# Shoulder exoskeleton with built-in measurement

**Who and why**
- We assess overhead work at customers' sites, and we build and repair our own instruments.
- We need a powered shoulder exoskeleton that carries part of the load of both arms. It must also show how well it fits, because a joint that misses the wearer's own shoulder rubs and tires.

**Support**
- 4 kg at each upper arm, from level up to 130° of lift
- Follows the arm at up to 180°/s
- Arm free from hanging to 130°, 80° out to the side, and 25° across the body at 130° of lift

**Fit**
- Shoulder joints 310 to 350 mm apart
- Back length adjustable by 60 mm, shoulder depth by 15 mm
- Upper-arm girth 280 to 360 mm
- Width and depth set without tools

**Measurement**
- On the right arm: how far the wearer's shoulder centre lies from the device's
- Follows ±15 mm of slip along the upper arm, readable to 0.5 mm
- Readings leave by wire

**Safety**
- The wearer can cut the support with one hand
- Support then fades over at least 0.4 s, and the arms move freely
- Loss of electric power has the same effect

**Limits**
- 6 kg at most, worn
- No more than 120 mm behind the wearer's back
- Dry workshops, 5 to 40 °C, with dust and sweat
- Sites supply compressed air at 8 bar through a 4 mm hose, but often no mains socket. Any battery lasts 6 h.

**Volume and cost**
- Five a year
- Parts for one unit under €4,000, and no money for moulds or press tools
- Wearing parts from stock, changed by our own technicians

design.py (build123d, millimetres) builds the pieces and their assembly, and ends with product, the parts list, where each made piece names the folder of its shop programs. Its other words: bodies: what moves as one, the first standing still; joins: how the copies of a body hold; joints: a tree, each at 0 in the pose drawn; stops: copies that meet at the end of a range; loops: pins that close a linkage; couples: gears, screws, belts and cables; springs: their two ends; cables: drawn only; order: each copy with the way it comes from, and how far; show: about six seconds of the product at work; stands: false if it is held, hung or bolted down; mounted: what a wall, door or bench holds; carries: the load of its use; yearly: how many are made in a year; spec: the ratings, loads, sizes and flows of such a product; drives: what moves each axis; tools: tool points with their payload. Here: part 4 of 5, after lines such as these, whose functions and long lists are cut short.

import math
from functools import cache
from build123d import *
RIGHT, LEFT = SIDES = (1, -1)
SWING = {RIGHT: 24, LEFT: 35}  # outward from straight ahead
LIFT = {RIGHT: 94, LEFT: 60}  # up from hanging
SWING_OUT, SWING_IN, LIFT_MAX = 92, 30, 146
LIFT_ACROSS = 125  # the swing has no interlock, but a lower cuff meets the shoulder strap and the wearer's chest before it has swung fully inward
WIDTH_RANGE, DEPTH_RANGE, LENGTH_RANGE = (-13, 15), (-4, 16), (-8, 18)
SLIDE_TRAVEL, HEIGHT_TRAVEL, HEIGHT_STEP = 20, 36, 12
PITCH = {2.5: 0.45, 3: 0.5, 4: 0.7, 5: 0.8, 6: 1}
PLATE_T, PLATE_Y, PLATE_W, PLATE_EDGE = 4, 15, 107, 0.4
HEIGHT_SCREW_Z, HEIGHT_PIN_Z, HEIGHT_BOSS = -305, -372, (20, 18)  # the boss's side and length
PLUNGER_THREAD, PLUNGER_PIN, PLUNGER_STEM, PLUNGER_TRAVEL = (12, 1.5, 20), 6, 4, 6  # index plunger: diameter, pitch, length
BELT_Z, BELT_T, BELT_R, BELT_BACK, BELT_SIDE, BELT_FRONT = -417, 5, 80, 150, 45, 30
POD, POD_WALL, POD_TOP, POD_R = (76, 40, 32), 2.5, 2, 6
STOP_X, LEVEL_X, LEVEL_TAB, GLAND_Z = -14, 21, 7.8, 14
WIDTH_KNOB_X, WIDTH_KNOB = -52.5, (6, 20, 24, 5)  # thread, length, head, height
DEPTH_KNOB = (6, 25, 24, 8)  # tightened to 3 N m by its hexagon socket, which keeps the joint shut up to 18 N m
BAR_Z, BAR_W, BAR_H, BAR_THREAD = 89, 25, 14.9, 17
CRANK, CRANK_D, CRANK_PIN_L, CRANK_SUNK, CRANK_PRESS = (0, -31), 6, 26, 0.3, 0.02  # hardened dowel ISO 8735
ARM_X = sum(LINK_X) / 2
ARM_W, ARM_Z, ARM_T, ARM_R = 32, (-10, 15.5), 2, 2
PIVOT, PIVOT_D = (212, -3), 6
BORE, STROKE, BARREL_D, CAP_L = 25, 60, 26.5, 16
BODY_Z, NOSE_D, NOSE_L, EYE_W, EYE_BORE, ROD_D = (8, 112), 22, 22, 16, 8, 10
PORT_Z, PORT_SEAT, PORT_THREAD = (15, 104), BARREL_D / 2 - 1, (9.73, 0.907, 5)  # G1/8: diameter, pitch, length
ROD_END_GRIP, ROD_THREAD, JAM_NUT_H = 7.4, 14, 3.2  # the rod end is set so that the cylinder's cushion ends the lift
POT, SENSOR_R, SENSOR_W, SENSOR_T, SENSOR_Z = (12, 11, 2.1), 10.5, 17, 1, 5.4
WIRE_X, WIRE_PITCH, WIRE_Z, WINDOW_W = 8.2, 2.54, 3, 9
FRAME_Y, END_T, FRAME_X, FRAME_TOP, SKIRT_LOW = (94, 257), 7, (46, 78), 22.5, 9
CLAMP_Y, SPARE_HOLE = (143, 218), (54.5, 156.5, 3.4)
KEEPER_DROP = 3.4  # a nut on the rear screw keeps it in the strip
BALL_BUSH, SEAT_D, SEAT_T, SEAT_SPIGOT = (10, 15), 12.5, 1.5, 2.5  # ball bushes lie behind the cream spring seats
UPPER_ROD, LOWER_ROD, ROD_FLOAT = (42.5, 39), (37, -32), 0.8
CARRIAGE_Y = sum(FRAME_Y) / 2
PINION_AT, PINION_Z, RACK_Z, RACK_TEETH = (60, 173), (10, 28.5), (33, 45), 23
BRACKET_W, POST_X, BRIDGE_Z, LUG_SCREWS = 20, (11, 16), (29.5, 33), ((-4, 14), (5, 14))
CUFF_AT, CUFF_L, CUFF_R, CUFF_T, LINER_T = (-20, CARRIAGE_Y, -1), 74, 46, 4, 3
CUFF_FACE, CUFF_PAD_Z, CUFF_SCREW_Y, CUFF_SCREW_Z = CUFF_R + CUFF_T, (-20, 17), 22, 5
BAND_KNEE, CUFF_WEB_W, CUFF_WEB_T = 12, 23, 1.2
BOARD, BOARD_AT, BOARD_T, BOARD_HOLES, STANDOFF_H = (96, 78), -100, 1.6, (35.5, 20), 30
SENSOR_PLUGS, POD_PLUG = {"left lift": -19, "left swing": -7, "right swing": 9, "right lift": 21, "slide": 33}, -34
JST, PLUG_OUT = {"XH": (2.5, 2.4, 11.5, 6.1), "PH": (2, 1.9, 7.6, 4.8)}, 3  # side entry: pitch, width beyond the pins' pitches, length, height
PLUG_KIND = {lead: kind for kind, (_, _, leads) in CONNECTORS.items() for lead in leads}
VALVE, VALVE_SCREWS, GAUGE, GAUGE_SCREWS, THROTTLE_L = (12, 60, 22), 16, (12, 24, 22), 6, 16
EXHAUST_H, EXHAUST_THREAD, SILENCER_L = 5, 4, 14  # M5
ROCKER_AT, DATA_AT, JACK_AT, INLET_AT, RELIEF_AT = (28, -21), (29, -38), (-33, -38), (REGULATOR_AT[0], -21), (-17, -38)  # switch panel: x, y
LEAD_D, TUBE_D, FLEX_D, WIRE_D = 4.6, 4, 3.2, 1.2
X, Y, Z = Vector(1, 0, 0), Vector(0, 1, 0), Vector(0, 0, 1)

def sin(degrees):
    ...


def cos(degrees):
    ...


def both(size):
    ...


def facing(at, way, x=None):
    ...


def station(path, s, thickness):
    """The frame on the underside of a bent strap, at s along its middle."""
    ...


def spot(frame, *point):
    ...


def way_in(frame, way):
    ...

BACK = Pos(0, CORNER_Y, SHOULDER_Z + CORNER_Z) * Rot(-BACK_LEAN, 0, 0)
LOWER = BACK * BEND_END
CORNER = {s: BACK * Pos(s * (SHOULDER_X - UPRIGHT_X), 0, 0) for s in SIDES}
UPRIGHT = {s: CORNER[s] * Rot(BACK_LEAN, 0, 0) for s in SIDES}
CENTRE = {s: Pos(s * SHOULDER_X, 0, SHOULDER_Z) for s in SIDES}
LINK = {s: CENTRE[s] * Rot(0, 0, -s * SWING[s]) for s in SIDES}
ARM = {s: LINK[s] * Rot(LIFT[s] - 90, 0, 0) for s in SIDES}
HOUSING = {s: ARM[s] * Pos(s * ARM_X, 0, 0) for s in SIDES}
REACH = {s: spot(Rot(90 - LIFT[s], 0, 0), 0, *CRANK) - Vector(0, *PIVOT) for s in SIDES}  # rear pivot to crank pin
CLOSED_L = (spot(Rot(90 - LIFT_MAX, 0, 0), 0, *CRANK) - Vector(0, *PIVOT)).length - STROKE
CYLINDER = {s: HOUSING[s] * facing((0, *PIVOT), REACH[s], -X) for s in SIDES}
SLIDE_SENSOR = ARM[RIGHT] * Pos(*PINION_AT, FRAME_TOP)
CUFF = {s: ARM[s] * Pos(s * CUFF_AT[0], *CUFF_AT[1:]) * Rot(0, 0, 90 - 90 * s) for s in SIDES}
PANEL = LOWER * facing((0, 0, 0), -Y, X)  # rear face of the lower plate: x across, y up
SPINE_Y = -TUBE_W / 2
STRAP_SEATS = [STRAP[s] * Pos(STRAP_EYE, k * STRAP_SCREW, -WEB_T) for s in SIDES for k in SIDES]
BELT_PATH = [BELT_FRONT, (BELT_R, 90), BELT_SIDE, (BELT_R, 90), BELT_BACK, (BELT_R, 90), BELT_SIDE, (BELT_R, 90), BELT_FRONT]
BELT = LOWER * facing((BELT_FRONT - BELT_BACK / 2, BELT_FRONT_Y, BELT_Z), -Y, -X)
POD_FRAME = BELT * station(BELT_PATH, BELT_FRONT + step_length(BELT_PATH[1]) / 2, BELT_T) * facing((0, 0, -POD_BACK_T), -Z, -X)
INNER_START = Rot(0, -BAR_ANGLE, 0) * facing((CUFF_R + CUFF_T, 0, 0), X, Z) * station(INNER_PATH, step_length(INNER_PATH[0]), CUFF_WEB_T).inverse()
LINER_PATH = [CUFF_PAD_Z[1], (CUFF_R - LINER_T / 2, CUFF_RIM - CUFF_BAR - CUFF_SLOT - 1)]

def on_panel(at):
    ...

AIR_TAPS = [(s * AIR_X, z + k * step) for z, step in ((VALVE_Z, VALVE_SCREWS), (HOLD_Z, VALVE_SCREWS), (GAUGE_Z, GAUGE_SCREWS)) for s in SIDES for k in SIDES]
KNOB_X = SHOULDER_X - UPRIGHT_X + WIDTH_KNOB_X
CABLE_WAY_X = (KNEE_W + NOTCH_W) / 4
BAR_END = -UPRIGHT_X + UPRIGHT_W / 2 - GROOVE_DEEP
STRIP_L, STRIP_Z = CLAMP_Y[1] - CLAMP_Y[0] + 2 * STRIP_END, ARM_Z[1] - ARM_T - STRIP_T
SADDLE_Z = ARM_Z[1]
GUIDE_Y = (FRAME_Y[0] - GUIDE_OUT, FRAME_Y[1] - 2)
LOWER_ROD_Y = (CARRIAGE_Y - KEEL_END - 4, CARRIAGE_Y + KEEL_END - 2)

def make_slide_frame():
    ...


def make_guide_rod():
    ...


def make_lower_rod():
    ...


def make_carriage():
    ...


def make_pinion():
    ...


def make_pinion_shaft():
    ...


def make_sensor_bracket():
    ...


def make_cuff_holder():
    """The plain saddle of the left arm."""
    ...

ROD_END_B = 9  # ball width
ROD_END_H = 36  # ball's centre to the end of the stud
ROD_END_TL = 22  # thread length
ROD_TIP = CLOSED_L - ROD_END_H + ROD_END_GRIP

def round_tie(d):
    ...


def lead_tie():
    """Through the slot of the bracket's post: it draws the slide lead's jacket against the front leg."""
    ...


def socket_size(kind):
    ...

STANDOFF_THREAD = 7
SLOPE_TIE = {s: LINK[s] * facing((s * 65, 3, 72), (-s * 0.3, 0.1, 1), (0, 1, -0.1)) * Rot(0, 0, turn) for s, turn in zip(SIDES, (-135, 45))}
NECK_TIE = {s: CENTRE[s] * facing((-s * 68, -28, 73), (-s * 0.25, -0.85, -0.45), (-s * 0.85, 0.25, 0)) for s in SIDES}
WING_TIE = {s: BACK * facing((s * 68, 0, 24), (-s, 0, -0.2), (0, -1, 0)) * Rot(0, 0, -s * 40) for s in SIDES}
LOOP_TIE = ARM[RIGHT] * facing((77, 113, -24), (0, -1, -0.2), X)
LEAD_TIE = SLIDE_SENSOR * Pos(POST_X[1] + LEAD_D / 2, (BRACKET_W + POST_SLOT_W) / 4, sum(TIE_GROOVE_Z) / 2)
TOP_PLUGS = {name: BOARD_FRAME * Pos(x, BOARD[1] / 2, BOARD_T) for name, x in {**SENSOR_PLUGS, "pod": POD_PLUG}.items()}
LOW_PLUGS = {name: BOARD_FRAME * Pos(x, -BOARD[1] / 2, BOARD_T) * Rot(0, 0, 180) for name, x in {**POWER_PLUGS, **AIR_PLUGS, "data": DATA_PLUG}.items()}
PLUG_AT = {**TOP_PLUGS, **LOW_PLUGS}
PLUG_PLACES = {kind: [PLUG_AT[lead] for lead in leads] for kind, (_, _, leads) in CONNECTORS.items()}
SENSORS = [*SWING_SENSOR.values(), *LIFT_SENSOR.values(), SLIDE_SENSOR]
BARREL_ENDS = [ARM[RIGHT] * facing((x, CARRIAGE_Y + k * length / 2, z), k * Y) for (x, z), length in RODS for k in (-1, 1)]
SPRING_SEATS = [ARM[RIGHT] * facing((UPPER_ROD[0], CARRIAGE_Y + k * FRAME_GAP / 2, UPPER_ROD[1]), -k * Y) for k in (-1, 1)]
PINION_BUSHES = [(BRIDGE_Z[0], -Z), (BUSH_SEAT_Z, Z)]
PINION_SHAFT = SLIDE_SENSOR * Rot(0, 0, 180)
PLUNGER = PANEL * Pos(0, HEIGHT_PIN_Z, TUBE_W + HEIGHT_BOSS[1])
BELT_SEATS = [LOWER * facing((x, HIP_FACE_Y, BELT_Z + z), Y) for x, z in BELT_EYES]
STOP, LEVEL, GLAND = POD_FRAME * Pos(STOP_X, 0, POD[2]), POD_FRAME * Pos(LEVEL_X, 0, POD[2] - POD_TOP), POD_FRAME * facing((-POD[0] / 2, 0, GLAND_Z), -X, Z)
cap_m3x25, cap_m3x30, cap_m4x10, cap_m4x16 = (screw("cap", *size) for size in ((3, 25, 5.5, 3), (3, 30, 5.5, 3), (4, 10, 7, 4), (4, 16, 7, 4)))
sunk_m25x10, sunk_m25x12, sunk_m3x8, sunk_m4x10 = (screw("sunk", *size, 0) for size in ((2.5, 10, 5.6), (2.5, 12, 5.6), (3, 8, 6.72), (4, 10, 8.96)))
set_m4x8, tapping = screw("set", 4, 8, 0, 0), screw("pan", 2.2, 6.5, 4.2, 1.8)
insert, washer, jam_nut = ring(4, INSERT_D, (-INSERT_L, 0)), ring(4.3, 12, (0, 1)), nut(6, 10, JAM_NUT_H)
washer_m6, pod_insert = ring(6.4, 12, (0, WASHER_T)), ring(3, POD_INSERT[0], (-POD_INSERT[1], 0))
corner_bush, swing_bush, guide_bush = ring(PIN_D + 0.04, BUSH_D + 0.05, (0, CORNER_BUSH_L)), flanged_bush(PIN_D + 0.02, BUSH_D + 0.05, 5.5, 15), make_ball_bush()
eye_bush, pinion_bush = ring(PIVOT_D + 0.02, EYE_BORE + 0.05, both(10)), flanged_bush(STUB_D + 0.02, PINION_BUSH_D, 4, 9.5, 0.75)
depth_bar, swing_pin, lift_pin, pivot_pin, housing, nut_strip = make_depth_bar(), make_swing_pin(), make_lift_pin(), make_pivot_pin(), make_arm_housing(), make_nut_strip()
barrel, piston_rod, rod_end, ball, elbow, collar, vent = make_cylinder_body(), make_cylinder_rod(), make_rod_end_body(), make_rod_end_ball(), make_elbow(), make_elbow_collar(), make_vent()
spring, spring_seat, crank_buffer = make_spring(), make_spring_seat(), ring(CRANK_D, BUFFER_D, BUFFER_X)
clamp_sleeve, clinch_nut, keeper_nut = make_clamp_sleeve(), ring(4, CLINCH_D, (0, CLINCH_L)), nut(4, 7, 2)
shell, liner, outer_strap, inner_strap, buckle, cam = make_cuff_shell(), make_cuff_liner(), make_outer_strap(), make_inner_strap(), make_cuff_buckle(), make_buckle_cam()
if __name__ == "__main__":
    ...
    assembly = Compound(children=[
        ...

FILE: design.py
        *[CYLINDER[s] * Pos(0, 0, REACH[s].length - CLOSED_L) * piston_rod for s in SIDES],  # Piston rod
        *[CYLINDER[s] * Pos(0, 0, REACH[s].length - CLOSED_L + ROD_TIP) * Rot(0, 0, 90) * jam_nut for s in SIDES],  # Jam nut
        *[CYLINDER[s] * Pos(0, 0, REACH[s].length) * Rot(0, 0, 90) * rod_end for s in SIDES],  # Rod end
        *[CYLINDER[s] * Pos(0, 0, REACH[s].length) * Rot(0, 0, 90) * ball for s in SIDES],  # Rod end ball
        *[LINK[s] * facing((s * ARM_X + k * ROD_END_B / 2, *CRANK), k * X) * washer_m6 for s in SIDES for k in SIDES],  # Crank washer
        ARM[RIGHT] * make_slide_frame(),  # Slide frame-1
        ARM[LEFT] * make_cuff_holder(),  # Cuff holder-1
        *[HOUSING[s] * Pos(0, y, SADDLE_Z) * clamp_sleeve for s in SIDES for y in CLAMP_Y],  # Clamp sleeve
        *[HOUSING[s] * facing((0, sum(CLAMP_Y) / 2, STRIP_Z), Z, Y) * nut_strip for s in SIDES],  # Nut strip
        *[HOUSING[s] * Pos(0, y, STRIP_Z) * clinch_nut for s in SIDES for y in CLAMP_Y],  # Strip standoff
        *[HOUSING[s] * Pos(0, CLAMP_Y[0], FRAME_TOP) * cap_m4x10 for s in SIDES],  # Clamp screw
        *[HOUSING[s] * Pos(0, CLAMP_Y[1], FRAME_TOP) * cap_m4x16 for s in SIDES],  # Long clamp screw
        *[HOUSING[s] * facing((0, CLAMP_Y[1], STRIP_Z - KEEPER_DROP), -Z, X) * keeper_nut for s in SIDES],  # Keeper nut
        ARM[RIGHT] * facing((UPPER_ROD[0], GUIDE_Y[0], UPPER_ROD[1]), Y) * make_guide_rod(),  # Guide rod-1
        ARM[RIGHT] * facing((LOWER_ROD[0], LOWER_ROD_Y[0], LOWER_ROD[1]), Y) * make_lower_rod(),  # Lower rod-1
        *[place * spring for place in SPRING_SEATS],  # Spring
        ARM[RIGHT] * make_carriage(),  # Carriage-1
        *[end * Pos(0, 0, -SEAT_SPIGOT - BALL_BUSH[1]) * guide_bush for end in BARREL_ENDS[:3]],  # Guide bush
        *[end * spring_seat for end in BARREL_ENDS],  # Spring seat
        SLIDE_SENSOR * make_sensor_bracket(),  # Sensor bracket-1
        *[SLIDE_SENSOR * Pos(*at, 2) * tapping for at in LUG_SCREWS],  # Bracket screw
        *[SLIDE_SENSOR * facing((0, 0, z), way) * pinion_bush for z, way in PINION_BUSHES],  # Pinion bush
        PINION_SHAFT * Pos(0, 0, PINION_Z[0]) * make_pinion(),  # Pinion-1
        PINION_SHAFT * make_pinion_shaft(),  # Pinion shaft-1
        LOOP_TIE * round_tie(9.4),  # Loop tie-1
        LEAD_TIE * lead_tie(),  # Lead tie-1
        *[CUFF[s] * facing((CUFF_FACE + CUFF_WEB_T, k * CUFF_SCREW_Y, CUFF_SCREW_Z), -X) * insert for s in SIDES for k in SIDES],  # Cuff insert
        *[CUFF[s] * shell for s in SIDES],  # Cuff shell
        *[CUFF[s] * facing((CUFF_R + 0.07, k * CUFF_SCREW_Y, CUFF_SCREW_Z), -X) * sunk_m4x10 for s in SIDES for k in SIDES],  # Cuff screw
        *[CUFF[s] * facing((CUFF_R, 0, LINER_PATH[0]), -X, -Z) * liner for s in SIDES],  # Cuff liner
        *[CUFF[s] * facing((CUFF_FACE + CUFF_WEB_T, 0, CUFF_PAD_Z[0]), -X, Z) * outer_strap for s in SIDES],  # Outer strap
        *[CUFF[s] * INNER_START * inner_strap for s in SIDES],  # Inner strap
        *[CUFF[s] * buckle for s in SIDES],  # Cuff buckle
        *[CUFF[s] * cam for s in SIDES],  # Buckle cam
    ])


# ---------------------------------------------------------------- product
NAME, NUMBER = {RIGHT: "right", LEFT: "left"}, {RIGHT: 1, LEFT: 2}
BLACK, WHITE, CLOTH, STEEL, MATT = "black plastic", "white plastic", "black fabric", "stainless steel", "aluminium"
CYLINDER_NAME = "slim round air cylinder DSNU-S 25 x 60, elastic cushions, rear eye, rod 10 with female M6, ports G1/8, 10 bar"
POT_NAME = "hollow-shaft potentiometer 10k, 333 degrees, D bore 4"
ROD_END_NAME = "rod end M6, male, right-hand, bore 6, 6 kN"
PLUNGER_NAME = "index plunger M12x1.5, pin 6, travel 6, no rest position"
LEVEL_NAME = "panel potentiometer 10k linear, body 16, bush M7 x 0.75 with nut, D shaft 6"
BEARING_NAME = "flanged ball bearing F688ZZ, 8 x 16 x 5"
STOP_NAME = "emergency stop button 16 mm, 30 mm head, twist release, 1 NC, 3 A"
ELBOW_NAME = "miniature push-in elbow G1/8, tube 4"
CUFF_BUCKLE_NAME = "curved cam buckle 24 mm with quick release"
BELT_BUCKLE_NAME = "side-release buckle 38 mm, acetal, black"


def xyz(vector):
    return [round(v, 7) for v in vector]


def at(frame, *point):
    return xyz(spot(frame, *point))


def along(frame, *way):
    return xyz(way_in(frame, way).normalized())


def made(folder, material, finish, **more):
    return {"folder": folder, "material": material, "finish": finish, **more}


def bought(name, material, finish, grams, *threads, **more):
    return {"bought": name, "material": material, "finish": finish, "grams": grams, **({"threads": list(threads)} if threads else {}), **more}


def thread(male, d, start, end, pitch=None):
    return {"male": male, "d": d, "pitch": pitch or PITCH[d], "from": list(start), "to": list(end)}


def knob(d, length, head, height, kind="low"):
    return bought(f"knurled thumb screw M{d} x {length}, {kind}, head {head} x {height}", "stainless steel 303", STEEL, round((head ** 2 * height + d ** 2 * length) * 0.0062), thread(True, d, (0, 0, 0), (0, 0, -length)))


def port_thread(male, *start):
    """G1/8, from a fitting's seat or a port's."""
    d, pitch, length = PORT_THREAD
    return thread(male, d, start, (0, 0, -length) if male else (0, PORT_SEAT - length - 1, start[2]), pitch)


def cable_tie(length):
    return bought(f"cable tie 2.5 x {length}, nylon, 80 N", "PA6", BLACK, 0.3, flexible=True)


def copies(s, *names):
    """One side's copies; a name with a count has that many on each side."""
    counted = [(name, 1) if isinstance(name, str) else name for name in names]
    return [f"{name}-{(NUMBER[s] - 1) * count + k + 1}" for name, count in counted for k in range(count)]


def one(s, name):
    return f"{name}-{NUMBER[s]}"


def handed(s, name):
    return f"{name} {NAME[s]}-1"


def numbered(name, count):
    return [f"{name}-{k + 1}" for k in range(count)]


def sensor(number):
    return [f"Sensor board-{number}", f"Potentiometer-{number}", f"Sensor pad-{number}"]


pieces = {
    "Back plate": made("back_plate", "aluminium 5052-H32", MATT),
    "Yoke": made("yoke", "phenolic laminate", "#1c1c1e plastic"),
    "Cross bar": made("cross_bar", "aluminium 6061-T6", MATT),
    "Cover hood": made("cover_hood", "fabric", CLOTH),
    "Cover column": made("cover_column", "fabric", CLOTH),
    "Cover band": made("cover_band", "fabric", CLOTH),
    "Spine tube": made("spine_tube", "aluminium 6063-T6", MATT),
    "Spine knee": made("spine_knee", "aluminium 6061-T6", MATT),
    "Height boss": made("height_boss", "aluminium 6061-T6", MATT),
    "Switch panel": made("switch_panel", "aluminium 5052-H32", MATT),
    "Cable clamp": made("cable_clamp", "aluminium 5052-H32", MATT),
    "Cable pad": made("cable_pad", "foam", CLOTH),
    "Spine post": made("spine_post", "aluminium 6063-T6", MATT),
    "Hip block": made("hip_block", "aluminium 6061-T6", MATT),
    "Hip plate": made("hip_plate", "aluminium 5052-H32", MATT),
    "Hip belt": made("hip_belt", "fabric", CLOTH),  # spacer mesh, as the shoulder straps
    "Hip pad": made("hip_pad", "foam", CLOTH),
    "Belt anchor": made("belt_anchor", "fabric", CLOTH),  # polyester webbing, whose holes the laser seals
    "Strap anchor": made("strap_anchor", "fabric", CLOTH),
    "Belt bar": made("belt_bar", "aluminium 5052-H32", MATT),
    "Strap bar": made("strap_bar", "aluminium 5052-H32", MATT),
    "Belt tab": made("belt_tab", "fabric", CLOTH),
    "Belt strap": made("belt_strap", "fabric", CLOTH),
    "Lock tab": made("lock_tab", "fabric", CLOTH),
    "Back pad": made("back_pad", "foam", CLOTH),
    "Yoke pad": made("yoke_pad", "foam", CLOTH),
    "Strap pad": made("strap_pad", "foam", CLOTH),
    "Shoulder strap right": made("shoulder_strap_right", "fabric", CLOTH),
    "Shoulder strap left": made("shoulder_strap_left", "fabric", CLOTH),
    "Control pod": made("control_pod", "PA12", BLACK),
    "Pod back": made("pod_back", "PA12", BLACK),
    "Rib strap right": made("rib_strap_right", "fabric", "#56565c fabric"),
    "Rib strap left": made("rib_strap_left", "fabric", "#56565c fabric"),
    "Controller board": made("controller_board", "FR4", "green plastic"),
    "Battery holder": made("battery_holder", "PA12", BLACK),
    "Width slide": made("width_slide", "aluminium 6061-T6", MATT),
    "Width scale": made("width_scale", "ABS", WHITE),
    "Depth scale": made("depth_scale", "ABS", WHITE),
    "Corner clip": made("corner_clip", "PA12", WHITE),
    "Upright right": made("upright_right", "aluminium 6061-T6", MATT),
    "Upright left": made("upright_left", "aluminium 6061-T6", MATT),
    "Depth bar": made("depth_bar", "aluminium 6061-T6", MATT),
    "Swing pin": made("swing_pin", "stainless steel 303", STEEL),
    "Lift pin": made("lift_pin", "stainless steel 303", STEEL),
    "Pivot pin": made("pivot_pin", "alloy steel 42CrMo4", "nickel"),
    "Link right": made("link_right", "aluminium 7075-T6", "polished aluminium"),
    "Link left": made("link_left", "aluminium 7075-T6", "polished aluminium"),
    "Swing cap right": made("swing_cap_right", "PA12", BLACK),
    "Swing cap left": made("swing_cap_left", "PA12", BLACK),
    "Lift cap right": made("lift_cap_right", "PA12", BLACK),
    "Lift cap left": made("lift_cap_left", "PA12", BLACK),
    "Sensor board": made("sensor_board", "FR4", "green plastic"),
    "Wire grommet": made("wire_grommet", "rubber", "black rubber"),
    "Sensor pad": made("sensor_pad", "foam", CLOTH),
    "Fork right": made("fork_right", "aluminium 7075-T6", MATT),
    "Fork left": made("fork_left", "aluminium 7075-T6", MATT),
    "Stop guard right": made("stop_guard_right", "PA12", WHITE),
    "Stop guard left": made("stop_guard_left", "PA12", WHITE),
    "Nut strip": made("nut_strip", "steel DC01", "zinc steel"),
    "Clamp sleeve": made("clamp_sleeve", "stainless steel 303", STEEL),
    "Arm housing": made("arm_housing", "aluminium 5052-H32", MATT),
    "Slide frame": made("slide_frame", "PA12", WHITE),
    "Guide rod": made("guide_rod", "bearing steel 100Cr6", "steel"),
    "Lower rod": made("lower_rod", "bearing steel 100Cr6", "steel"),
    "Spring seat": made("spring_seat", "resin", "#e6dcb4 plastic"),
    "Spring": made("spring", "stainless steel 304", STEEL),
    "Carriage": made("carriage", "PA12", BLACK),
    "Sensor bracket": made("sensor_bracket", "PA12", BLACK),
    "Pinion": made("pinion", "resin", WHITE),
    "Pinion shaft": made("pinion_shaft", "ABS", WHITE),
    "Cuff holder": made("cuff_holder", "PA12", BLACK),
    "Cuff shell": made("cuff_shell", "PA12", BLACK),
    "Cuff liner": made("cuff_liner", "foam", CLOTH),
    "Outer strap": made("outer_strap", "fabric", CLOTH),
    "Inner strap": made("inner_strap", "fabric", CLOTH),
    **{name: {"bought": size, **({"finish": STEEL} if size.startswith("ISO") else {})} for name, size in {
        "Cross bar screw": "ISO7380 M5x20", "Hip bolt": "ISO7380 M5x12", "Belt screw": "ISO7380 M4x10", "Shoulder strap screw": "ISO7380 M4x10", "Rib strap screw": "ISO7380 M4x6",
        "Knee bolt": "ISO7380 M6x25", "Knee screw": "ISO7380 M5x16", "Height screw": "ISO7380 M4x5", "Panel screw": "ISO7045 M3x6", "Cable clamp screw": "ISO7045 M3x8",
        "Board screw": "ISO7045 M3x6", "Valve screw": "ISO4762 M3x25", "Regulator screw": "ISO4762 M3x30", "Holder screw": "ISO7045 M3x8",
        "Main switch": "SWITCH rocker", "Charge jack": "JACK 5.5x2.1", "Jack nut": "ISO4035 M8x1",
        "Pod insert": "INSERT M3x5", "Pod screw": "ISO4762 M3x30", "Pod gland": "GLAND M12", "Gland nut": "ISO4035 M12x1.5",
        "Corner pin": "ISO2338 8x35", "Clip screw": "ISO10642 M3x8", "Swing set screw": "ISO4026 M4x8", "Lift set screw": "ISO4026 M4x8", "Corner set screw": "ISO4026 M4x8",
        "Swing cap screw": "ISO10642 M2.5x12", "Lift cap screw": "ISO10642 M2.5x10", "Side screw": "ISO7045 M4x8", "Top screw": "ISO7045 M4x8",
        "Width washer": "ISO7089 M6", "Crank washer": "ISO7089 M6", "Pivot clip": "DIN6799 5", "Jam nut": "ISO4035 M6", "Guard screw": "ISO10642 M3x8",
        "Clamp screw": "ISO4762 M4x10", "Long clamp screw": "ISO4762 M4x16", "Keeper nut": "ISO4035 M4", "Strip standoff": "STANDOFF M4x6",
        "Bracket screw": "TAPPING 2.2x6.5", "Cuff insert": "INSERT M4x5", "Cuff screw": "ISO10642 M4x10"}.items()},
    "Plunger body": bought(PLUNGER_NAME, "free-cutting steel 11SMnPb30", "zinc steel", 16, thread(True, PLUNGER_THREAD[0], (0, 0, -1), (0, 0, -PLUNGER_THREAD[2]), PLUNGER_THREAD[1])),
    "Height knob": bought(PLUNGER_NAME, "steel C45", BLACK, 16),
    "Width knob": knob(*WIDTH_KNOB),
    "Depth knob": knob(*DEPTH_KNOB, "hexagon socket 5, locking patch"),
    "Crank pin": bought("hardened dowel pin 6 m6 x 26 with extractor thread, ISO 8735", "bearing steel 100Cr6", "steel", 5.3),
    "Crank buffer": bought("polyurethane buffer sleeve 6 x 10 x 5, 95 Shore A", "TPE", "black rubber", 0.3),
    **{f"{edge} binding {side}": bought("binding tape 25 mm, polyester, cut to length", "fabric", "#56565c fabric", 5, flexible=True) for edge in ("Inner", "Outer") for side in NAME.values()},
    "Zip": bought("coil zip no. 5, closed end, 250 long", "fabric", CLOTH, 5, flexible=True),
    "Strap sleeve": bought("aluminium round spacer M4 x 4, plain, outside 7", "aluminium 6061-T6", MATT, 0.3),
    "Strap washer": bought("large washer M4, 12 x 1, ISO 7093", "stainless steel 304", STEEL, 0.8),
    "Belt buckle socket": bought(BELT_BUCKLE_NAME, "acetal (POM)", BLACK, 6.4),
    "Belt buckle plug": bought(BELT_BUCKLE_NAME, "acetal (POM)", BLACK, 5.6),
    "Ladder lock": bought("ladder lock 25 mm, acetal", "acetal (POM)", BLACK, 4),
    "Standoff": bought("hexagon standoff M3 x 30, male and female, aluminium", "aluminium 6061-T6", MATT, 2.1, thread(True, 3, (0, 0, 0), (0, 0, -PLATE_T)), thread(False, 3, (0, 0, STANDOFF_H), (0, 0, STANDOFF_H - STANDOFF_THREAD))),

    "Pod socket": bought("JST XH socket, 5 pins, side entry, 3 A", "PA6", WHITE, 0.6),
    "Pod plug": bought("JST XH plug, 5 pins, 3 A", "PA6", WHITE, 0.4),
    "Signal socket": bought("JST XH socket, 3 pins, side entry, 3 A", "PA6", WHITE, 0.4),
    "Signal plug": bought("JST XH plug, 3 pins, 3 A", "PA6", WHITE, 0.3),
    "Power socket": bought("JST XH socket, 2 pins, side entry, 3 A", "PA6", WHITE, 0.3),
    "Power plug": bought("JST XH plug, 2 pins, 3 A", "PA6", WHITE, 0.2),
    "Valve socket": bought("JST XH socket, 4 pins, side entry, 3 A", "PA6", WHITE, 0.5),
    "Valve plug": bought("JST XH plug, 4 pins, 3 A", "PA6", WHITE, 0.35),
    "Charge socket": bought("JST PH socket, 4 pins, side entry, 2 A", "PA6", WHITE, 0.25),
    "Charge plug": bought("JST PH plug, 4 pins, 2 A", "PA6", WHITE, 0.2),
    "Serial socket": bought("JST PH socket, 3 pins, side entry, 2 A", "PA6", WHITE, 0.2),
    "Serial plug": bought("JST PH plug, 3 pins, 2 A", "PA6", WHITE, 0.15),
    "Switch socket": bought("JST PH socket, 2 pins, side entry, 2 A", "PA6", WHITE, 0.15),
    "Switch plug": bought("JST PH plug, 2 pins, 2 A", "PA6", WHITE, 0.1),
    "Valve": bought("fast 3/2 solenoid valve, normally closed, 12 V 2 W, works from 9 to 14 V, 8 bar, tube 4, exhaust M5", "PBT-GF30", "#30343a plastic", 53,
                    thread(False, 5, (0, -VALVE[1] / 2, EXHAUST_H), (0, EXHAUST_THREAD + 1 - VALVE[1] / 2, EXHAUST_H))),
    "Silencer": bought("exhaust restrictor M5, orifice 0.7, with sintered silencer", "sintered bronze", "brass", 4, thread(True, 5, (0, 0, 0), (0, 0, -EXHAUST_THREAD))),
    "Hold valve": bought("fast 2/2 solenoid valve, normally open, 12 V 2 W, works from 9 to 14 V, 8 bar, tube 4", "PBT-GF30", "#30343a plastic", 52),
    "Pressure sensor": bought("in-line pressure sensor 0 to 10 bar, 5 V 5 mA, output 0.5 to 4.5 V, tube 4", "PBT-GF30", "#30343a plastic", 12),
    "Throttle": bought("plug-in fixed restrictor, orifice 0.5, stem 4, tube 4", "brass C360", "nickel", 5),
    "Regulator": bought("miniature air pressure regulator 1 to 8 bar, relieving, locking knob, tube 4", "PBT-GF30", "#30343a plastic", 70),
    "Level potentiometer": bought(LEVEL_NAME, "steel DC01", "zinc steel", 8.1, thread(True, 7, (0, 0, 1), (0, 0, 7), 0.75)),
    "Level nut": bought(LEVEL_NAME, "brass C360", "nickel", 0.8, thread(False, 7, (0, 0, 0), (0, 0, 2.5), 0.75)),
    "Level knob": bought("control knob for shaft 6 mm D, 15 x 16, black", "ABS", BLACK, 2),
    "Battery": bought("lithium-ion battery pack 11.1 V 3.5 Ah, three cells 18650, with protection, balancer and thermistor", "PVC", "blue plastic", 155),
    "Stop button": bought(STOP_NAME, "PC", "yellow plastic", 5, thread(True, 16, (0, 0, 0), (0, 0, -9.5), 1)),
    "Stop contacts": bought(STOP_NAME, "PC", BLACK, 8),
    "Stop head": bought(STOP_NAME, "PC", "red plastic", 6),
    "Stop nut": bought("ring nut M16 x 1", "PA6", BLACK, 0.6, thread(False, 16, (0, 0, -POD_TOP - 4), (0, 0, -POD_TOP), 1)),
    "Data socket": bought("circular panel socket GX12, 3 pins", "zinc", "chrome", 8, thread(True, 12, (0, 0, 0), (0, 0, 9.5), 1)),
    "Strain relief": bought("strain relief bushing for round cable 4.6, hole 10 x 9, panel 2", "PA6", BLACK, 0.8),
    "Air inlet": bought("push-in bulkhead fitting M12 x 1, tube 4", "brass C360", "nickel", 14, thread(True, 12, (0, 0, 0), (0, 0, -12), 1)),
    "Panel nut": bought("panel nut M12 x 1", "brass C360", "nickel", 1, thread(False, 12, (0, 0, 0), (0, 0, 2), 1)),
    "Corner bush": bought("wrapped bronze bush ISO 3547 8 x 10 x 6", "phosphor bronze", "brass", 1.4),
    "Eye bush": bought("wrapped bronze bush ISO 3547 6 x 8 x 10", "phosphor bronze", "brass", 1.8),
    "Swing bush": bought("flanged plain bush 8 x 10 x 5.5, flange 15, plastic", "PA6", "#e6dcb4 plastic", 0.4),
    "Guide bush": bought("linear ball bush 5 x 10 x 15, standard, 167 N", "bearing steel 100Cr6", "steel", 4),
    "Pinion bush": bought("flanged plain bush 4 x 5.5 x 4, flange 9.5, plastic", "PA6", "#e6dcb4 plastic", 0.1),
    "Bearing outer": bought(BEARING_NAME, "bearing steel 100Cr6", "steel", 3),
    "Bearing inner": bought(BEARING_NAME, "bearing steel 100Cr6", "steel", 1.5),
    "Shim": bought("shim ring 8 x 10.5 x 0.4", "stainless steel 304", STEEL, 0.1),
    "Spacer": bought("spacer sleeve 6.2 x 10 x 5, nylon", "PA6", WHITE, 0.3),
    "Potentiometer": bought(POT_NAME, "PBT-GF30", BLACK, 0.3),
    "Potentiometer rotor": bought(POT_NAME, "PBT-GF30", WHITE, 0.1),
    "Cylinder": bought(CYLINDER_NAME, "stainless steel 304", STEEL, 135, *[port_thread(False, 0, PORT_SEAT, z) for z in PORT_Z]),
    "Piston rod": bought(CYLINDER_NAME, "stainless steel 304", "chrome", 80, thread(False, 6, (0, 0, ROD_TIP - ROD_THREAD), (0, 0, ROD_TIP))),
    "Rod end": bought(ROD_END_NAME, "steel C45", "zinc steel", 13.6, thread(True, 6, (0, 0, -ROD_END_H), (0, 0, ROD_END_TL - ROD_END_H))),
    "Rod end ball": bought(ROD_END_NAME, "bearing steel 100Cr6", "steel", 5.4),
    "Elbow": bought(ELBOW_NAME, "PBT-GF30", BLACK, 7, port_thread(True, 0, 0, 0)),
    "Elbow collar": bought(ELBOW_NAME, "acetal (POM)", "#1560d0 plastic", 0.1),
    "Vent": bought("breather plug G1/8, orifice 0.5, with sintered filter", "sintered bronze", "brass", 5, port_thread(True, 0, 0, 0)),
    "Cuff buckle": bought(CUFF_BUCKLE_NAME, "PA6-GF30", BLACK, 10),
    "Buckle cam": bought(CUFF_BUCKLE_NAME, "stainless steel 304", STEEL, 4),
    "Upright tie": cable_tie(100),
    "Link tie": cable_tie(100),
    "Bundle tie": cable_tie(100),
    "Loop tie": cable_tie(100),
    "Lead tie": cable_tie(100),
}

CUFF_PARTS = [("Cuff insert", 2), "Cuff shell", ("Cuff screw", 2), "Cuff liner", "Outer strap", "Inner strap", "Cuff buckle", "Buckle cam"]
SADDLE = {RIGHT: "Slide frame-1", LEFT: "Cuff holder-1"}
CUFF_SEAT = {RIGHT: "Carriage-1", LEFT: "Cuff holder-1"}
FRAME, HIP, HEIGHT_PIN, CARRIAGE, PINION = "frame", "hip", "height pin", "carriage", "pinion"
BELT_SLEEVES = numbered("Strap sleeve", len(STRAP_SEATS + BELT_SEATS))[len(STRAP_SEATS):]
POD_PARTS = ["Control pod-1", "Pod back-1", *numbered("Pod insert", 4), *numbered("Pod screw", 4), "Pod gland-1", "Gland nut-1",
             "Stop button-1", "Stop head-1", "Stop contacts-1", "Stop nut-1", "Level potentiometer-1", "Level nut-1", "Level knob-1"]
SHOULDER, BAR, CURVE, LIMB, BARREL, ROD, SEAT = ({s: f"{NAME[s]} {name}" for s in SIDES} for name in ("shoulder", "depth bar", "link", "arm", "cylinder", "piston", "saddle"))

bodies = {
    FRAME: ["Back plate-1"],
    HIP: ["Spine post-1", "Hip block-1", "Hip plate-1", *numbered("Hip bolt", 2), "Hip belt-1", *numbered("Belt anchor", 2), *BELT_SLEEVES, *numbered("Belt bar", 2), *numbered("Belt screw", 4),
          "Hip pad-1", "Belt tab-1", "Belt strap-1", "Belt buckle socket-1", "Belt buckle plug-1", *POD_PARTS],
    HEIGHT_PIN: ["Height knob-1"],
    CARRIAGE: ["Carriage-1", *numbered("Guide bush", 3), *numbered("Spring seat", 4), *copies(RIGHT, *CUFF_PARTS)],
    PINION: ["Pinion-1", "Pinion shaft-1", "Potentiometer rotor-5"],
}
for s in SIDES:
    n = NUMBER[s]
    bodies[SHOULDER[s]] = [*copies(s, "Width slide", "Width scale", ("Corner bush", 2), "Corner pin", "Corner set screw", "Corner clip", "Clip screw", "Depth scale", "Upright tie"), handed(s, "Upright"), f"Bundle tie-{n + 2}"]
    bodies[BAR[s]] = copies(s, "Depth bar", "Depth knob", "Swing pin", "Swing set screw", "Potentiometer rotor")
    bodies[CURVE[s]] = [handed(s, "Link"), handed(s, "Swing cap"), *sensor(n), f"Potentiometer rotor-{n + 2}", handed(s, "Stop guard"), *copies(s, "Guard screw", "Crank buffer", "Wire grommet"),
                       *copies(s, ("Swing bush", 2), "Swing cap screw", "Lift pin", "Lift set screw", "Crank pin", "Link tie", "Bundle tie", ("Bearing inner", 2), ("Shim", 2), ("Crank washer", 2), "Rod end ball")]
    bodies[LIMB[s]] = [handed(s, "Fork"), *copies(s, "Arm housing", ("Bearing outer", 2), ("Side screw", 4), "Top screw", "Lift cap screw", "Pivot pin", ("Spacer", 2), ("Pivot clip", 2)),
                      handed(s, "Lift cap"), *sensor(n + 2), f"Wire grommet-{n + 2}"]
    bodies[BARREL[s]] = copies(s, "Cylinder", "Eye bush", "Elbow", "Elbow collar", "Vent")
    bodies[ROD[s]] = copies(s, "Piston rod", "Jam nut", "Rod end")
    bodies[SEAT[s]] = [SADDLE[s], *copies(s, ("Clamp sleeve", 2), "Nut strip", ("Strip standoff", 2), "Clamp screw", "Long clamp screw", "Keeper nut")]
bodies[LIMB[RIGHT]] += ["Loop tie-1"]
bodies[SEAT[RIGHT]] += ["Guide rod-1", "Lower rod-1", *numbered("Spring", 2), "Sensor bracket-1", *numbered("Bracket screw", 2), *numbered("Pinion bush", 2), *sensor(5), "Lead tie-1"]
bodies[SEAT[LEFT]] += copies(LEFT, *CUFF_PARTS)

SOCKETS, PLUGS = ([copy for kind, places in PLUG_PLACES.items() for copy in numbered(f"{kind} {half}", len(places))] for half in ("socket", "plug"))
LEAD_PLUG = dict(zip(PLUG_KIND, PLUGS))
SENSOR_CAPS = [*(handed(s, cap) for cap in ("Swing cap", "Lift cap") for s in SIDES), "Sensor bracket-1"]
joins = [
    ["Spine tube-1", "Back plate-1", "weld"], ["Height boss-1", "Spine tube-1", "weld"], ["Hip block-1", "Spine post-1", "weld"],  # TIG stitches below the knee's plug, filler 5356
    ["Cover hood-1", "Back plate-1", "glue"], ["Cover column-1", "Back plate-1", "glue"],  # hook-and-loop tape, which opens by hand
    ["Hip pad-1", "Hip belt-1", "glue"],  # hook-and-loop tape
    ["Cover band-1", "Cover hood-1", "sew"], ["Cover band-1", "Cover column-1", "sew"], ["Zip-1", "Cover column-1", "sew"],
    ["Belt tab-1", "Hip belt-1", "sew"], ["Belt strap-1", "Hip belt-1", "sew"], ["Pod back-1", "Hip belt-1", "sew"],
    ["Belt tab-1", "Belt buckle socket-1", "sew"],  # a sewn loop through the buckle's slot
    ["Belt strap-1", "Belt buckle plug-1", "sew"],  # threaded round the plug's two bars, which hold it by friction
    ["Yoke pad-1", "Yoke-1", "glue"],
    *[[insert, "Pod back-1", "press"] for insert in numbered("Pod insert", 4)],  # knurled, and melted in
    ["Level knob-1", "Level potentiometer-1", "press"],
    ["Main switch-1", "Switch panel-1", "snap"], ["Strain relief-1", "Switch panel-1", "snap"],
    *[[socket, "Controller board-1", "solder"] for socket in SOCKETS],
    *[[plug, socket, "press"] for plug, socket in zip(PLUGS, SOCKETS)],  # keyed plugs with a friction lock
    *[[f"Sensor pad-{k + 1}", part, "glue"] for k, cap in enumerate(SENSOR_CAPS) for part in (cap, f"Sensor board-{k + 1}")],
    *[[grommet, cap, "glue"] for grommet, cap in zip(numbered("Wire grommet", 4), SENSOR_CAPS)],
    *[[*sensor(k + 1)[:2], "solder"] for k in range(len(SENSORS))],
    *[[rod, "Slide frame-1", "glue"] for rod in ("Guide rod-1", "Lower rod-1")],  # a weak grade: the rods pull out by their free ends
    *[[part, "Carriage-1", "glue"] for part in (*numbered("Guide bush", 3), *numbered("Spring seat", 4))],  # bonded on the rods, which align them
    *[[bush, "Sensor bracket-1", "glue"] for bush in numbered("Pinion bush", 2)],
    ["Pinion-1", "Pinion shaft-1", "glue"],
    ["Lead tie-1", "Sensor bracket-1", "tie"],
]
for s in SIDES:
    joins += [
        [one(s, "Back pad"), "Back plate-1", "glue"], [one(s, "Strap pad"), handed(s, "Shoulder strap"), "glue"], [one(s, "Cable pad"), "Cable clamp-1", "glue"],
        *[[handed(s, f"{edge} binding"), handed(s, "Shoulder strap"), "sew"] for edge in ("Inner", "Outer")],
        [one(s, "Throttle"), one(s, "Valve"), "press"],  # gripped by the push-in port's collet
        [one(s, "Belt anchor"), "Hip belt-1", "sew"], [one(s, "Strap anchor"), handed(s, "Shoulder strap"), "sew"], [one(s, "Lock tab"), handed(s, "Shoulder strap"), "sew"],
        [one(s, "Lock tab"), one(s, "Ladder lock"), "sew"],  # a sewn loop round the lock's bar
        [one(s, "Width scale"), one(s, "Width slide"), "glue"], [one(s, "Depth scale"), handed(s, "Upright"), "glue"],
        *[[bush, one(s, "Width slide"), "press"] for bush in copies(s, ("Corner bush", 2))],
        [one(s, "Crank pin"), handed(s, "Link"), "press"], [one(s, "Crank buffer"), one(s, "Crank pin"), "press"],
        *[[standoff, one(s, "Nut strip"), "press"] for standoff in copies(s, ("Strip standoff", 2))],  # self-clinching
        *[[sleeve, SADDLE[s], "glue"] for sleeve in copies(s, ("Clamp sleeve", 2))],
        [one(s, "Keeper nut"), one(s, "Long clamp screw"), "glue"],  # set with a strong thread locker
        *[[bush, handed(s, "Link"), "press"] for bush in copies(s, ("Swing bush", 2))],
        *[[race, handed(s, "Fork"), "press"] for race in copies(s, ("Bearing outer", 2))],  # the flange and the shims hold it both ways
        *[[clip, one(s, "Pivot pin"), "snap"] for clip in copies(s, ("Pivot clip", 2))],
        *[[part, CUFF_SEAT[s], "press"] for part in copies(s, ("Cuff insert", 2))],  # knurled, and melted in
        [one(s, "Eye bush"), one(s, "Cylinder"), "press"],
        [one(s, "Cuff liner"), one(s, "Cuff shell"), "glue"],
        [one(s, "Inner strap"), one(s, "Cuff shell"), "sew"], [one(s, "Inner strap"), one(s, "Cuff buckle"), "sew"],  # a sewn loop round the bar of each
        [one(s, "Upright tie"), handed(s, "Upright"), "tie"], [one(s, "Link tie"), handed(s, "Link"), "tie"],
    ]


def joint(name, kind, on, moves, frame, way, limits=None, point=(0, 0, 0), **more):
    return {"name": name, "type": kind, "on": on, "moves": moves, "at": at(frame, *point), "axis": along(frame, *way), **({"range": list(limits)} if limits else {}), **more}


def end_stops(name, limits, *between):
    return [{"joint": name, "at": end, "between": list(between)} for end in limits]


HEIGHT_RANGE, SLIDE_RANGE = both(2 * HEIGHT_TRAVEL), both(2 * SLIDE_TRAVEL)
joints = [
    joint("height lock", "slide", FRAME, HEIGHT_PIN, PLUNGER, Z, (0, PLUNGER_TRAVEL), holds_by=["Height knob-1", "Plunger body-1"]),
    joint("height", "slide", FRAME, HIP, LOWER, Z, HEIGHT_RANGE, (0, SPINE_Y, HEIGHT_SCREW_Z), holds_by=["Height knob-1", "Spine post-1"], after={"height lock": PLUNGER_TRAVEL}),
]
stops, loops = [*end_stops("height", HEIGHT_RANGE, "Spine post-1", "Height screw-1"), *end_stops("height lock", (0, PLUNGER_TRAVEL), "Height knob-1", "Plunger body-1")], []
for s in SIDES:
    side, swing = NAME[s], (-SWING_IN - SWING[s], SWING_OUT - SWING[s])
    joints += [
        joint(f"{side} width", "slide", FRAME, SHOULDER[s], BACK, s * X, WIDTH_RANGE, (s * KNOB_X, 0, 0), holds_by=copies(s, "Width washer", "Width slide")),
        joint(f"{side} depth", "slide", SHOULDER[s], BAR[s], CENTRE[s], Y, DEPTH_RANGE, (s * BAR_END, 0, BAR_Z), holds_by=[one(s, "Depth knob"), handed(s, "Upright")]),
        joint(f"{side} swing", "hinge", BAR[s], CURVE[s], CENTRE[s], -s * Z, swing, (0, 0, BAR_Z), after={f"{side} lift": LIFT_ACROSS - LIFT[s]}),
        joint(f"{side} lift", "hinge", CURVE[s], LIMB[s], HOUSING[s], X, (-LIFT[s], LIFT_MAX - LIFT[s])),
        joint(f"{side} pivot", "hinge", LIMB[s], BARREL[s], HOUSING[s], X, point=(0, *PIVOT)),
        joint(f"{side} stroke", "slide", BARREL[s], ROD[s], CYLINDER[s], Z, [CLOSED_L + end - round(REACH[s].length, 2) for end in (0, STROKE)], (0, 0, BODY_Z[1])),
        joint(f"{side} length", "slide", LIMB[s], SEAT[s], HOUSING[s], Y, LENGTH_RANGE, (0, CLAMP_Y[0], ARM_Z[1]), holds_by=copies(s, "Nut strip", "Arm housing")),
    ]
    stops += [
        *end_stops(f"{side} width", WIDTH_RANGE, *copies(s, "Width slide", "Width knob")),
        *end_stops(f"{side} depth", DEPTH_RANGE, one(s, "Depth knob"), handed(s, "Upright")),
        *end_stops(f"{side} swing", swing, handed(s, "Link"), one(s, "Depth bar")),
        *end_stops(f"{side} length", LENGTH_RANGE, copies(s, ("Strip standoff", 2))[0], one(s, "Arm housing")),
        *end_stops(f"{side} lift", [-LIFT[s]], one(s, "Crank buffer"), handed(s, "Fork")),
        *end_stops(f"{side} lift", [LIFT_MAX - LIFT[s]], *copies(s, "Piston rod", "Cylinder")),
    ]
    loops += [{"between": [ROD[s], CURVE[s]], "at": at(LINK[s], s * ARM_X, *CRANK), "axis": along(LINK[s], *X)}]
joints += [
    joint("cuff slide", "slide", SEAT[RIGHT], CARRIAGE, ARM[RIGHT], Y, SLIDE_RANGE, (UPPER_ROD[0], CARRIAGE_Y, UPPER_ROD[1])),
    joint("pinion", "hinge", SEAT[RIGHT], PINION, SLIDE_SENSOR, Z),
]
stops += [{"joint": "cuff slide", "at": end, "between": [f"Spring seat-{k}", "Slide frame-1"]} for k, end in zip((3, 4), SLIDE_RANGE)]


def put(names, frame, way, travel):
    return {"put": [names] if isinstance(names, str) else names, "from": along(frame, *way), "travel": travel}


def put_by(names, frame, *moves):
    return {"put": names, "path": [xyz(way_in(frame, move)) for move in moves]}


def first(*names):
    return {"put": list(names)}


def laid(name, how):
    return {"put": [name], "in_place": how}


def group(name, steps, frame, way, travel):
    return [{"group": name, "steps": steps}, put(f"@{name}", frame, way, travel)]


def sensor_steps(number):
    place = SENSORS[number - 1]
    return group(f"sensor {number}", [first(f"Sensor board-{number}"), put([f"Potentiometer-{number}", f"Potentiometer rotor-{number}"], place, -Z, 10), put(f"Sensor pad-{number}", place, Z, 10)], place, -Z, 15)


def cuff_steps(s):
    band = [first(*copies(s, "Cuff buckle", "Buckle cam")), laid(one(s, "Outer strap"), "threaded")]
    return [
        put(copies(s, ("Cuff insert", 2)), CUFF[s], -X, 10),
        *group(f"{NAME[s]} cuff strap", band, CUFF[s], -X, 70),
        put(one(s, "Cuff shell"), CUFF[s], -Y, 100),
        put(copies(s, ("Cuff screw", 2)), CUFF[s], -X, 20),
        put(one(s, "Cuff liner"), CUFF[s], Y, 80),
        laid(one(s, "Inner strap"), "threaded"),
    ]


def saddle_steps(s):
    saddle = [first(SADDLE[s]), put(copies(s, ("Clamp sleeve", 2)), ARM[s], -Z, 35)]
    if s == LEFT:
        return [*saddle, *cuff_steps(s)]
    carriage = [
        first("Carriage-1"), put(["Guide bush-1", "Guide bush-3"], ARM[s], -Y, 22), put("Guide bush-2", ARM[s], Y, 22),
        *[put([f"Spring seat-{k}", f"Spring seat-{k + 2}"], ARM[s], way, 22) for k, way in ((1, -Y), (2, Y))], *cuff_steps(s),
    ]
    bushes = [put_by([f"Pinion bush-{k + 1}"], SLIDE_SENSOR, 4.5 * way, -20 * X) for k, (_, way) in enumerate(PINION_BUSHES)]
    pinion = [first("Sensor bracket-1"), *sensor_steps(5), *bushes, put("Pinion-1", SLIDE_SENSOR, -X, 30), put("Pinion shaft-1", SLIDE_SENSOR, Z, 40)]
    return [
        *saddle, *group("carriage", carriage, ARM[s], -X, 40), put(numbered("Spring", 2), ARM[s], Z, 20), put(["Guide rod-1", "Lower rod-1"], ARM[s], -Y, 170),
        *group("pinion", pinion, ARM[s], X, 40), put(numbered("Bracket screw", 2), ARM[s], Z, 15),
    ]


def arm_steps(s):
    n, housing, out = NUMBER[s], HOUSING[s], s * X
    cylinder = [
        first(one(s, "Cylinder"), one(s, "Piston rod")), put(one(s, "Eye bush"), CYLINDER[s], X, 15),
        *group(f"{NAME[s]} rod end", [first(*copies(s, "Rod end", "Rod end ball")), put(one(s, "Jam nut"), CYLINDER[s], -Z, 15)], CYLINDER[s], Z, 15),
        put(copies(s, "Elbow", "Elbow collar"), CYLINDER[s], Y, 10), put(one(s, "Vent"), CYLINDER[s], Y, 10),
    ]
    strip = [first(one(s, "Nut strip")), put(copies(s, ("Strip standoff", 2)), housing, -Z, 10)]
    link = [first(handed(s, "Link")), *[put_by([bush], LINK[s], -k * 6 * Z, -30 * out) for k, bush in zip(SIDES, copies(s, ("Swing bush", 2)))]]
    return [
        first(handed(s, "Fork")),
        *[put_by([f"Bearing {race}-{2 * n - (k > 0)}" for race in ("outer", "inner")], housing, -k * 6 * X, -25 * Y) for k in SIDES],
        put(one(s, "Arm housing"), housing, Y, 20), put(one(s, "Top screw"), housing, Z, 10),
        put(copies(s, ("Side screw", 4))[:2], housing, X, 12), put(copies(s, ("Side screw", 4))[2:], housing, -X, 12),
        *group(f"{NAME[s]} saddle", saddle_steps(s), housing, Y, 160), *group(f"{NAME[s]} strip", strip, housing, -Z, 35),
        put(copies(s, "Clamp screw", "Long clamp screw"), housing, Z, 20), put(one(s, "Keeper nut"), housing, -Z, 20),
        *group(f"{NAME[s]} cylinder", cylinder, housing, -Z, 45), put(copies(s, ("Spacer", 2)), housing, Y, 20),
        put(one(s, "Pivot pin"), housing, out, 35), put(copies(s, ("Pivot clip", 2)), housing, Y, 20),
        *group(f"{NAME[s]} link", link, LINK[s], -Y, 45), put(copies(s, ("Shim", 2)), LINK[s], -Y, 25),
        put(one(s, "Lift pin"), housing, out, 35), put(one(s, "Lift set screw"), LINK[s], -Y, 15),
        put(copies(s, ("Crank washer", 2)), LINK[s], -Z, 20), put(one(s, "Crank pin"), LINK[s], out, 25),
        put(one(s, "Crank buffer"), LINK[s], -out, 10), put(handed(s, "Stop guard"), LINK[s], -out, 10), put(one(s, "Guard screw"), LINK[s], -out, 12),
        *group(f"{NAME[s]} lift sensor", [first(handed(s, "Lift cap")), *sensor_steps(n + 2), put(f"Wire grommet-{n + 2}", housing, -out, 10)], housing, out, 15), put(one(s, "Lift cap screw"), housing, out, 15),
        put(one(s, "Depth bar"), CENTRE[s], -out, 35), put(one(s, "Swing pin"), CENTRE[s], Z, 30), put(one(s, "Swing set screw"), CENTRE[s], Y, 15),
        *group(f"{NAME[s]} swing sensor", [first(handed(s, "Swing cap")), *sensor_steps(n), put(one(s, "Wire grommet"), CENTRE[s], -Z, 10)], CENTRE[s], Z, 15), put(one(s, "Swing cap screw"), CENTRE[s], Z, 15),
    ]


def shoulder_steps(s):
    inner, outer = copies(s, ("Corner bush", 2))
    return [
        first(one(s, "Width slide")), put(inner, CORNER[s], -s * X, 75), put(outer, CORNER[s], s * X, 12), put(one(s, "Width scale"), CORNER[s], -Y, 10),
        put(handed(s, "Upright"), CORNER[s], Z, 30), put(one(s, "Corner pin"), CORNER[s], s * X, 40), put(one(s, "Corner set screw"), CORNER[s], -Z, 15),
        put(one(s, "Corner clip"), CORNER[s], -Z, 40), put(one(s, "Clip screw"), CORNER[s], Y, 12), put(one(s, "Depth scale"), UPRIGHT[s], Z, 10),
    ]


pod_steps = [
    first("Control pod-1"), put("Pod gland-1", GLAND, Z, 12), put_by(["Gland nut-1"], POD_FRAME, 8 * X, -30 * Z),
    put(["Stop button-1", "Stop head-1"], STOP, Z, 15), put("Stop nut-1", STOP, -Z, 35), put("Stop contacts-1", STOP, -Z, 30),
    put("Level potentiometer-1", LEVEL, -Z, 55), put("Level nut-1", LEVEL, Z, 20), put("Level knob-1", LEVEL, Z, 20),
]
belt_steps = [first("Hip belt-1"), put(numbered("Belt anchor", 2), LOWER, -Y, 10), *group("pod back", [first("Pod back-1"), put(numbered("Pod insert", 4), POD_FRAME, Z, 10)], POD_FRAME, Z, 20)]
hip_steps = [
    first("Spine post-1"), put("Hip block-1", LOWER, Y, 15), put("Hip plate-1", LOWER, Y, 20), put(numbered("Hip bolt", 2), LOWER, Y, 20),
    *group("belt", belt_steps, LOWER, Y, 20), put(BELT_SLEEVES, LOWER, Y, 10), put(numbered("Belt bar", 2), LOWER, Y, 10), put(numbered("Belt screw", 4), LOWER, Y, 15), put_by(["Hip pad-1"], LOWER, 5 * Y, 100 * Z),
    put(["Belt buckle socket-1", "Belt buckle plug-1"], LOWER, Y, 20), laid("Belt tab-1", "threaded"), laid("Belt strap-1", "threaded"),
    *group("pod", pod_steps, POD_FRAME, Z, 20), put(numbered("Pod screw", 4), POD_FRAME, Z, 35),
]
panel_steps = [
    first("Switch panel-1"), put(["Main switch-1", "Charge jack-1", "Air inlet-1"], LOWER, -Z, 25), put("Data socket-1", LOWER, Z, 15),
    put(["Jack nut-1", "Panel nut-2"], LOWER, Z, 15), put("Panel nut-1", LOWER, -Z, 12), put("Strain relief-1", LOWER, -Z, 12),
]
valve_steps = [step for s in SIDES for step in group(f"{NAME[s]} valve", [first(one(s, "Valve")), put(one(s, "Silencer"), PANEL, -Y, 8)], PANEL, Z, 50)]
order = [
    first("Back plate-1"), *group("spine", [first("Spine tube-1"), put("Height boss-1", PANEL, Z, 15), put("Spine knee-1", LOWER, Z, 50), put(numbered("Knee screw", 2), PANEL, Z, 20)], PANEL, Z, 30),
    put("Cross bar-1", BACK, Z, 90), put("Yoke-1", BACK, Y, 20), put(numbered("Cross bar screw", 4), BACK, Y, 25), put("Knee bolt-1", BACK, -Y, 30), put("Yoke pad-1", BACK, Y, 15),
    put(numbered("Standoff", 6), PANEL, Z, 10), *valve_steps, put([*numbered("Hold valve", 2), *numbered("Pressure sensor", 2), "Regulator-1"], PANEL, Z, 50),
    put([*numbered("Valve screw", len(AIR_TAPS)), *numbered("Regulator screw", 2)], PANEL, Z, 35), put(numbered("Throttle", 2), PANEL, -Y, 12),
    *group("controller", [first("Controller board-1"), put(SOCKETS, PANEL, Z, 10)], PANEL, Z, 20), put(numbered("Board screw", 4), PANEL, Z, 10),
    put("Battery-1", PANEL, Z, 30), put("Battery holder-1", PANEL, Z, 30), put(numbered("Holder screw", 2), PANEL, Z, 25),
    *group("panel", panel_steps, PANEL, Z, 90), put(numbered("Panel screw", 4), LOWER, -Z, 10),
    put([LEAD_PLUG[lead] for lead in TOP_PLUGS], PANEL, Y, 10), put([LEAD_PLUG[lead] for lead in LOW_PLUGS], PANEL, -Y, 8),
    *group("hip", hip_steps, LOWER, -Z, 180), put("Height screw-1", LOWER, X, 10), put(["Plunger body-1", "Height knob-1"], PLUNGER, Z, 30), put(numbered("Back pad", 2), LOWER, Y, 30),
]
for s in SIDES:
    bound = [first(handed(s, "Shoulder strap")), put(one(s, "Strap anchor"), LOWER, -Y, 10), *[laid(handed(s, f"{edge} binding"), "wound") for edge in ("Inner", "Outer")]]
    order += [
        *group(f"{NAME[s]} strap", bound, LOWER, Y, 40), put(copies(s, ("Strap sleeve", 2)), LOWER, Y, 10), put(one(s, "Strap bar"), LOWER, Y, 10),
        put(copies(s, ("Shoulder strap screw", 2)), LOWER, Y, 15), put(one(s, "Strap pad"), LOWER, Y, 15),
        put(one(s, "Ladder lock"), LOWER, Y, 15), laid(one(s, "Lock tab"), "threaded"), laid(handed(s, "Rib strap"), "threaded"),
        put(one(s, "Strap washer"), LOWER, Y, 10), put(one(s, "Rib strap screw"), LOWER, Y, 10),
    ]
for s in SIDES:
    order += [
        *group(f"{NAME[s]} shoulder", shoulder_steps(s), BACK, s * X, 100), put(one(s, "Width washer"), BACK, -Y, 10), put(one(s, "Width knob"), BACK, -Y, 25),
        *group(f"{NAME[s]} arm", arm_steps(s), CENTRE[s], s * X, 60), put(one(s, "Depth knob"), CENTRE[s], -s * X, 27),
    ]
order += [laid(name, "tied") for name in (*numbered("Upright tie", 2), *numbered("Link tie", 2), *numbered("Bundle tie", 6), "Loop tie-1", "Lead tie-1")]
order += [*group("cable clamp", [first("Cable clamp-1"), put(numbered("Cable pad", 2), BACK, Y, 10)], BACK, -Y, 15), put(numbered("Cable clamp screw", 2), BACK, -Y, 10)]
order += [put("Cover hood-1", BACK, -Y, 40), put("Cover column-1", PANEL, Z, 70), put("Zip-1", PANEL, Z, 10), put("Cover band-1", BACK, -Y, 20)]


def via(body, frame, *points, s=RIGHT):
    """Stations of a cable: x, y, z, and the way it runs there if that is given. The left side's are mirrored."""
    return [(body, spot(frame, s * p[0], *p[1:3]), way_in(frame, (s * p[3], *p[4:])).normalized() if p[3:] else None) for p in points]


def aimed(stations):
    """Where no way is given, a cable runs as an arc through the stations on either side."""
    out = []
    for k, (body, point, way) in enumerate(stations):
        if way is None:
            a, b = point - stations[k - 1][1], stations[k + 1][1] - point
            way = (a * b.dot(b) + b * a.dot(a)).normalized()
        out.append((body, point, way))
    return out


def strand(stations, side, angle, radius=3.5):
    """One line of a round bundle."""
    out = []
    for body, point, way in aimed(stations):
        side = (side - way * side.dot(way)).normalized()
        out.append((body, point + (side * cos(angle) + way.cross(side) * sin(angle)) * radius, way))
    return out


def cable(d, finish, stations):
    return {"d": d, "finish": finish, "through": [[body, xyz(point), xyz(way)] for body, point, way in aimed(stations)]}


def bundle(s, angle):
    """From the tie on the link's slope, under the upright's head and through the cross bar."""
    arch = {RIGHT: [(57, -1, 99), (42, 7, 107), (11, 20, 101)], LEFT: [(52, 9, 93), (27, 18, 100)]}  # the right one lies behind the raised slide frame
    line = [
        *via(CURVE[s], SLOPE_TIE[s], (0, 0, 0, 0, 0, 1)), *via(CURVE[s], LINK[s], *arch[s], s=s),
        *via(SHOULDER[s], CENTRE[s], (-8, 22, 85), (-34, 14, 69), (-59, -5, 69), s=s), *via(SHOULDER[s], NECK_TIE[s], (0, 0, 0, 0, 0, 1)),
        *via(FRAME, BACK, (90, 2, 40), s=s), *via(FRAME, WING_TIE[s], (0, 0, 0, 0, 0, 1)),
        *via(FRAME, BACK, (52, -1, 21.3, -1, 0, -0.05), (38, -2, 20.7, -1, 0, -0.1), (CABLE_WAY_X, -2.6, 3, 0, 0, -1), (CABLE_WAY_X, -2.6, -12, 0, 0, -1), s=s),
    ]
    return strand(line, way_in(LINK[s], Y), s * angle)


def plug(lead, x=0):
    return via(FRAME, PLUG_AT[lead], (x, PLUG_OUT, socket_size(PLUG_KIND[lead])[2] / 2, 0, -1, 0))


def down_to(name, s):
    """From the cable way, beside the spine tube and down to a plug on the board's upper edge."""
    return [*via(FRAME, PANEL, (max(abs(SENSOR_PLUGS[name]) - 6, 17), -30, 25), s=s), *plug(name)]


def along_belt(s, rise):
    """A station on the outside of the hip belt."""
    return via(HIP, BELT * station(BELT_PATH, s, BELT_T), (0, rise, -0.5 - LEAD_D / 2, 1, 0, 0))


def wires(body, place, turn, *ends):
    """A sensor's three wires, from their pads out of the cap's window to the lead's jacket."""
    start = lambda k: via(body, place, (WIRE_X, k * WIRE_PITCH, SENSOR_Z - SENSOR_T, 1, 0, -0.6), (turn, k * WIRE_PITCH, WIRE_Z, 1, 0, 0))
    return [cable(WIRE_D, colour, [*start(k), *strand([*start(0), *ends], way_in(place, Y), 90 - 90 * k, 1)[2:]]) for k, colour in zip((-1, 0, 1), WIRE_COLOURS)]


# Supply: 11.1 V lithium-ion pack, 3.5 Ah; a 1 A fuse in its plus, then the jack for a charger of 12.6 V, 0.7 A, and the main switch.
#   11.1 V, 0.7 A at most: through the stop button to four valves, each switched by a MOSFET with a diode (leads "left valve", "right valve").
#   11.1 V, 60 mA: the controller module, which has its own regulator, and a buzzer on the board, with its MOSFET.
#   5 V, 20 mA, from the board's regulator: the 12-bit converter, with five potentiometers on its inputs 0 to 4, the pressure sensors on 5 and 6
#   (leads "left pressure", "right pressure") and the level knob on 7.
# The stop button and the level knob are on the hip belt (lead "pod", five cores). The button cuts the valves' supply, and they vent both cylinders;
# the controller senses this, and starts again only once the knob has been turned to zero. Readings leave by the lead "data".
# The knob gives 0.75 to 4.25 V and a pressure sensor 0.5 to 4.5 V; a broken core puts either outside its band, and the controller then buzzes and vents.
# It also reads the pack: it buzzes from 10.2 V down, and lets the support fade at 9.6 V, before the pack cuts out.
# Air, 8 bar at most: inlet and regulator; then for each arm a throttle, the fill valve, the hold valve, the pressure sensor and a 4 mm tube to the cylinder's rear port.
# The fill valve fills or vents, and the hold valve shuts once the sensor reads the wanted pressure. The throttle passes 17 normal litres a minute,
# which bounds the lift's speed, and the breather's orifice damps it. The silencer's orifice passes the air of an arm lowered at full speed,
# and makes a vented arm's support fade over 0.6 s.
RUBBER, WIRE_COLOURS = "black rubber", ("orange plastic", "#1560d0 plastic", BLACK)
# Under the hood each swing lead has a loop of slack, which it draws through its two loose ties as the arm swings and the slides are set
SERVICE_LOOP = [(22, 9, 19, -1, 0, 0), (4, 9, 37, 0, 0, 1), (22, 7, 55, 1, -0.1, 0), (40, 3, 37, 0, 0, -1)]
SLIDE_JACKET = via(SEAT[RIGHT], LEAD_TIE, (0, 0.5, 4, 0, -0.1, -1))
cables = [
    cable(LEAD_D, RUBBER, [
        *SLIDE_JACKET, *via(SEAT[RIGHT], LEAD_TIE, (0, 0, 0, 0, -0.2, -1)), *via(SEAT[RIGHT], ARM[RIGHT], (82, 170, 16)), *via(LIMB[RIGHT], LOOP_TIE, (2, 0, 0, 0, -0.15, 1)),
        *via(LIMB[RIGHT], ARM[RIGHT], (84, 62, -29), (90, 14, -8)), *via(CURVE[RIGHT], LINK[RIGHT], (82, -8, 26), (69.5, -4.6, 47, -0.1, 0, 1)),
        *bundle(RIGHT, -135), *down_to("slide", RIGHT)]),
    *wires(SEAT[RIGHT], SLIDE_SENSOR, 14, *via(SEAT[RIGHT], SLIDE_SENSOR, (19, -3, 7), (19.5, -2.5, 16), (18.7, 2.8, 21)), *SLIDE_JACKET),
    cable(LEAD_D, RUBBER, [  # stitched to the belt under loops
        *via(HIP, POD_FRAME, (STOP_X - 9, 0, GLAND_Z, -1, 0, 0)), *via(HIP, GLAND, (0, 0, 23, 0, 0, 1)), *[point for s in (200, 235, 270) for point in along_belt(s, 0)],
        *via(HIP, LOWER, (-88, -8, -432)), *via(FRAME, LOWER, (-52, -30, -436), (-24, -38, -412)),  # slack for the height setting
        *via(FRAME, on_panel(RELIEF_AT), (0, 0, 8, 0, 0, -1), (0, 0, -9, 0, 0, -1)),
        *via(FRAME, PANEL, (-15.3, -318, 23), (-15.3, -292, 6.5), (-15.3, -265, 4, 0, 1, 0), (-17, -58, 6, 0, 1, 0), (-25.5, -41, 20)), *plug("pod")]),
    *[cable(WIRE_D, colour, via(HIP, POD_FRAME, (LEVEL_X - 17.5, 4 * k, 27, -1, 0.3, -0.6), (-2, 10 + 2 * k, 19 + 1.5 * k), (-17, 13.5, 14 + 1.5 * k), (-27, 8, 14 + 1.5 * k), (-31, 1, GLAND_Z + 1.2 * k, -1, -0.6, 0)))
      for k, colour in zip((-1, 0, 1), WIRE_COLOURS)],
]
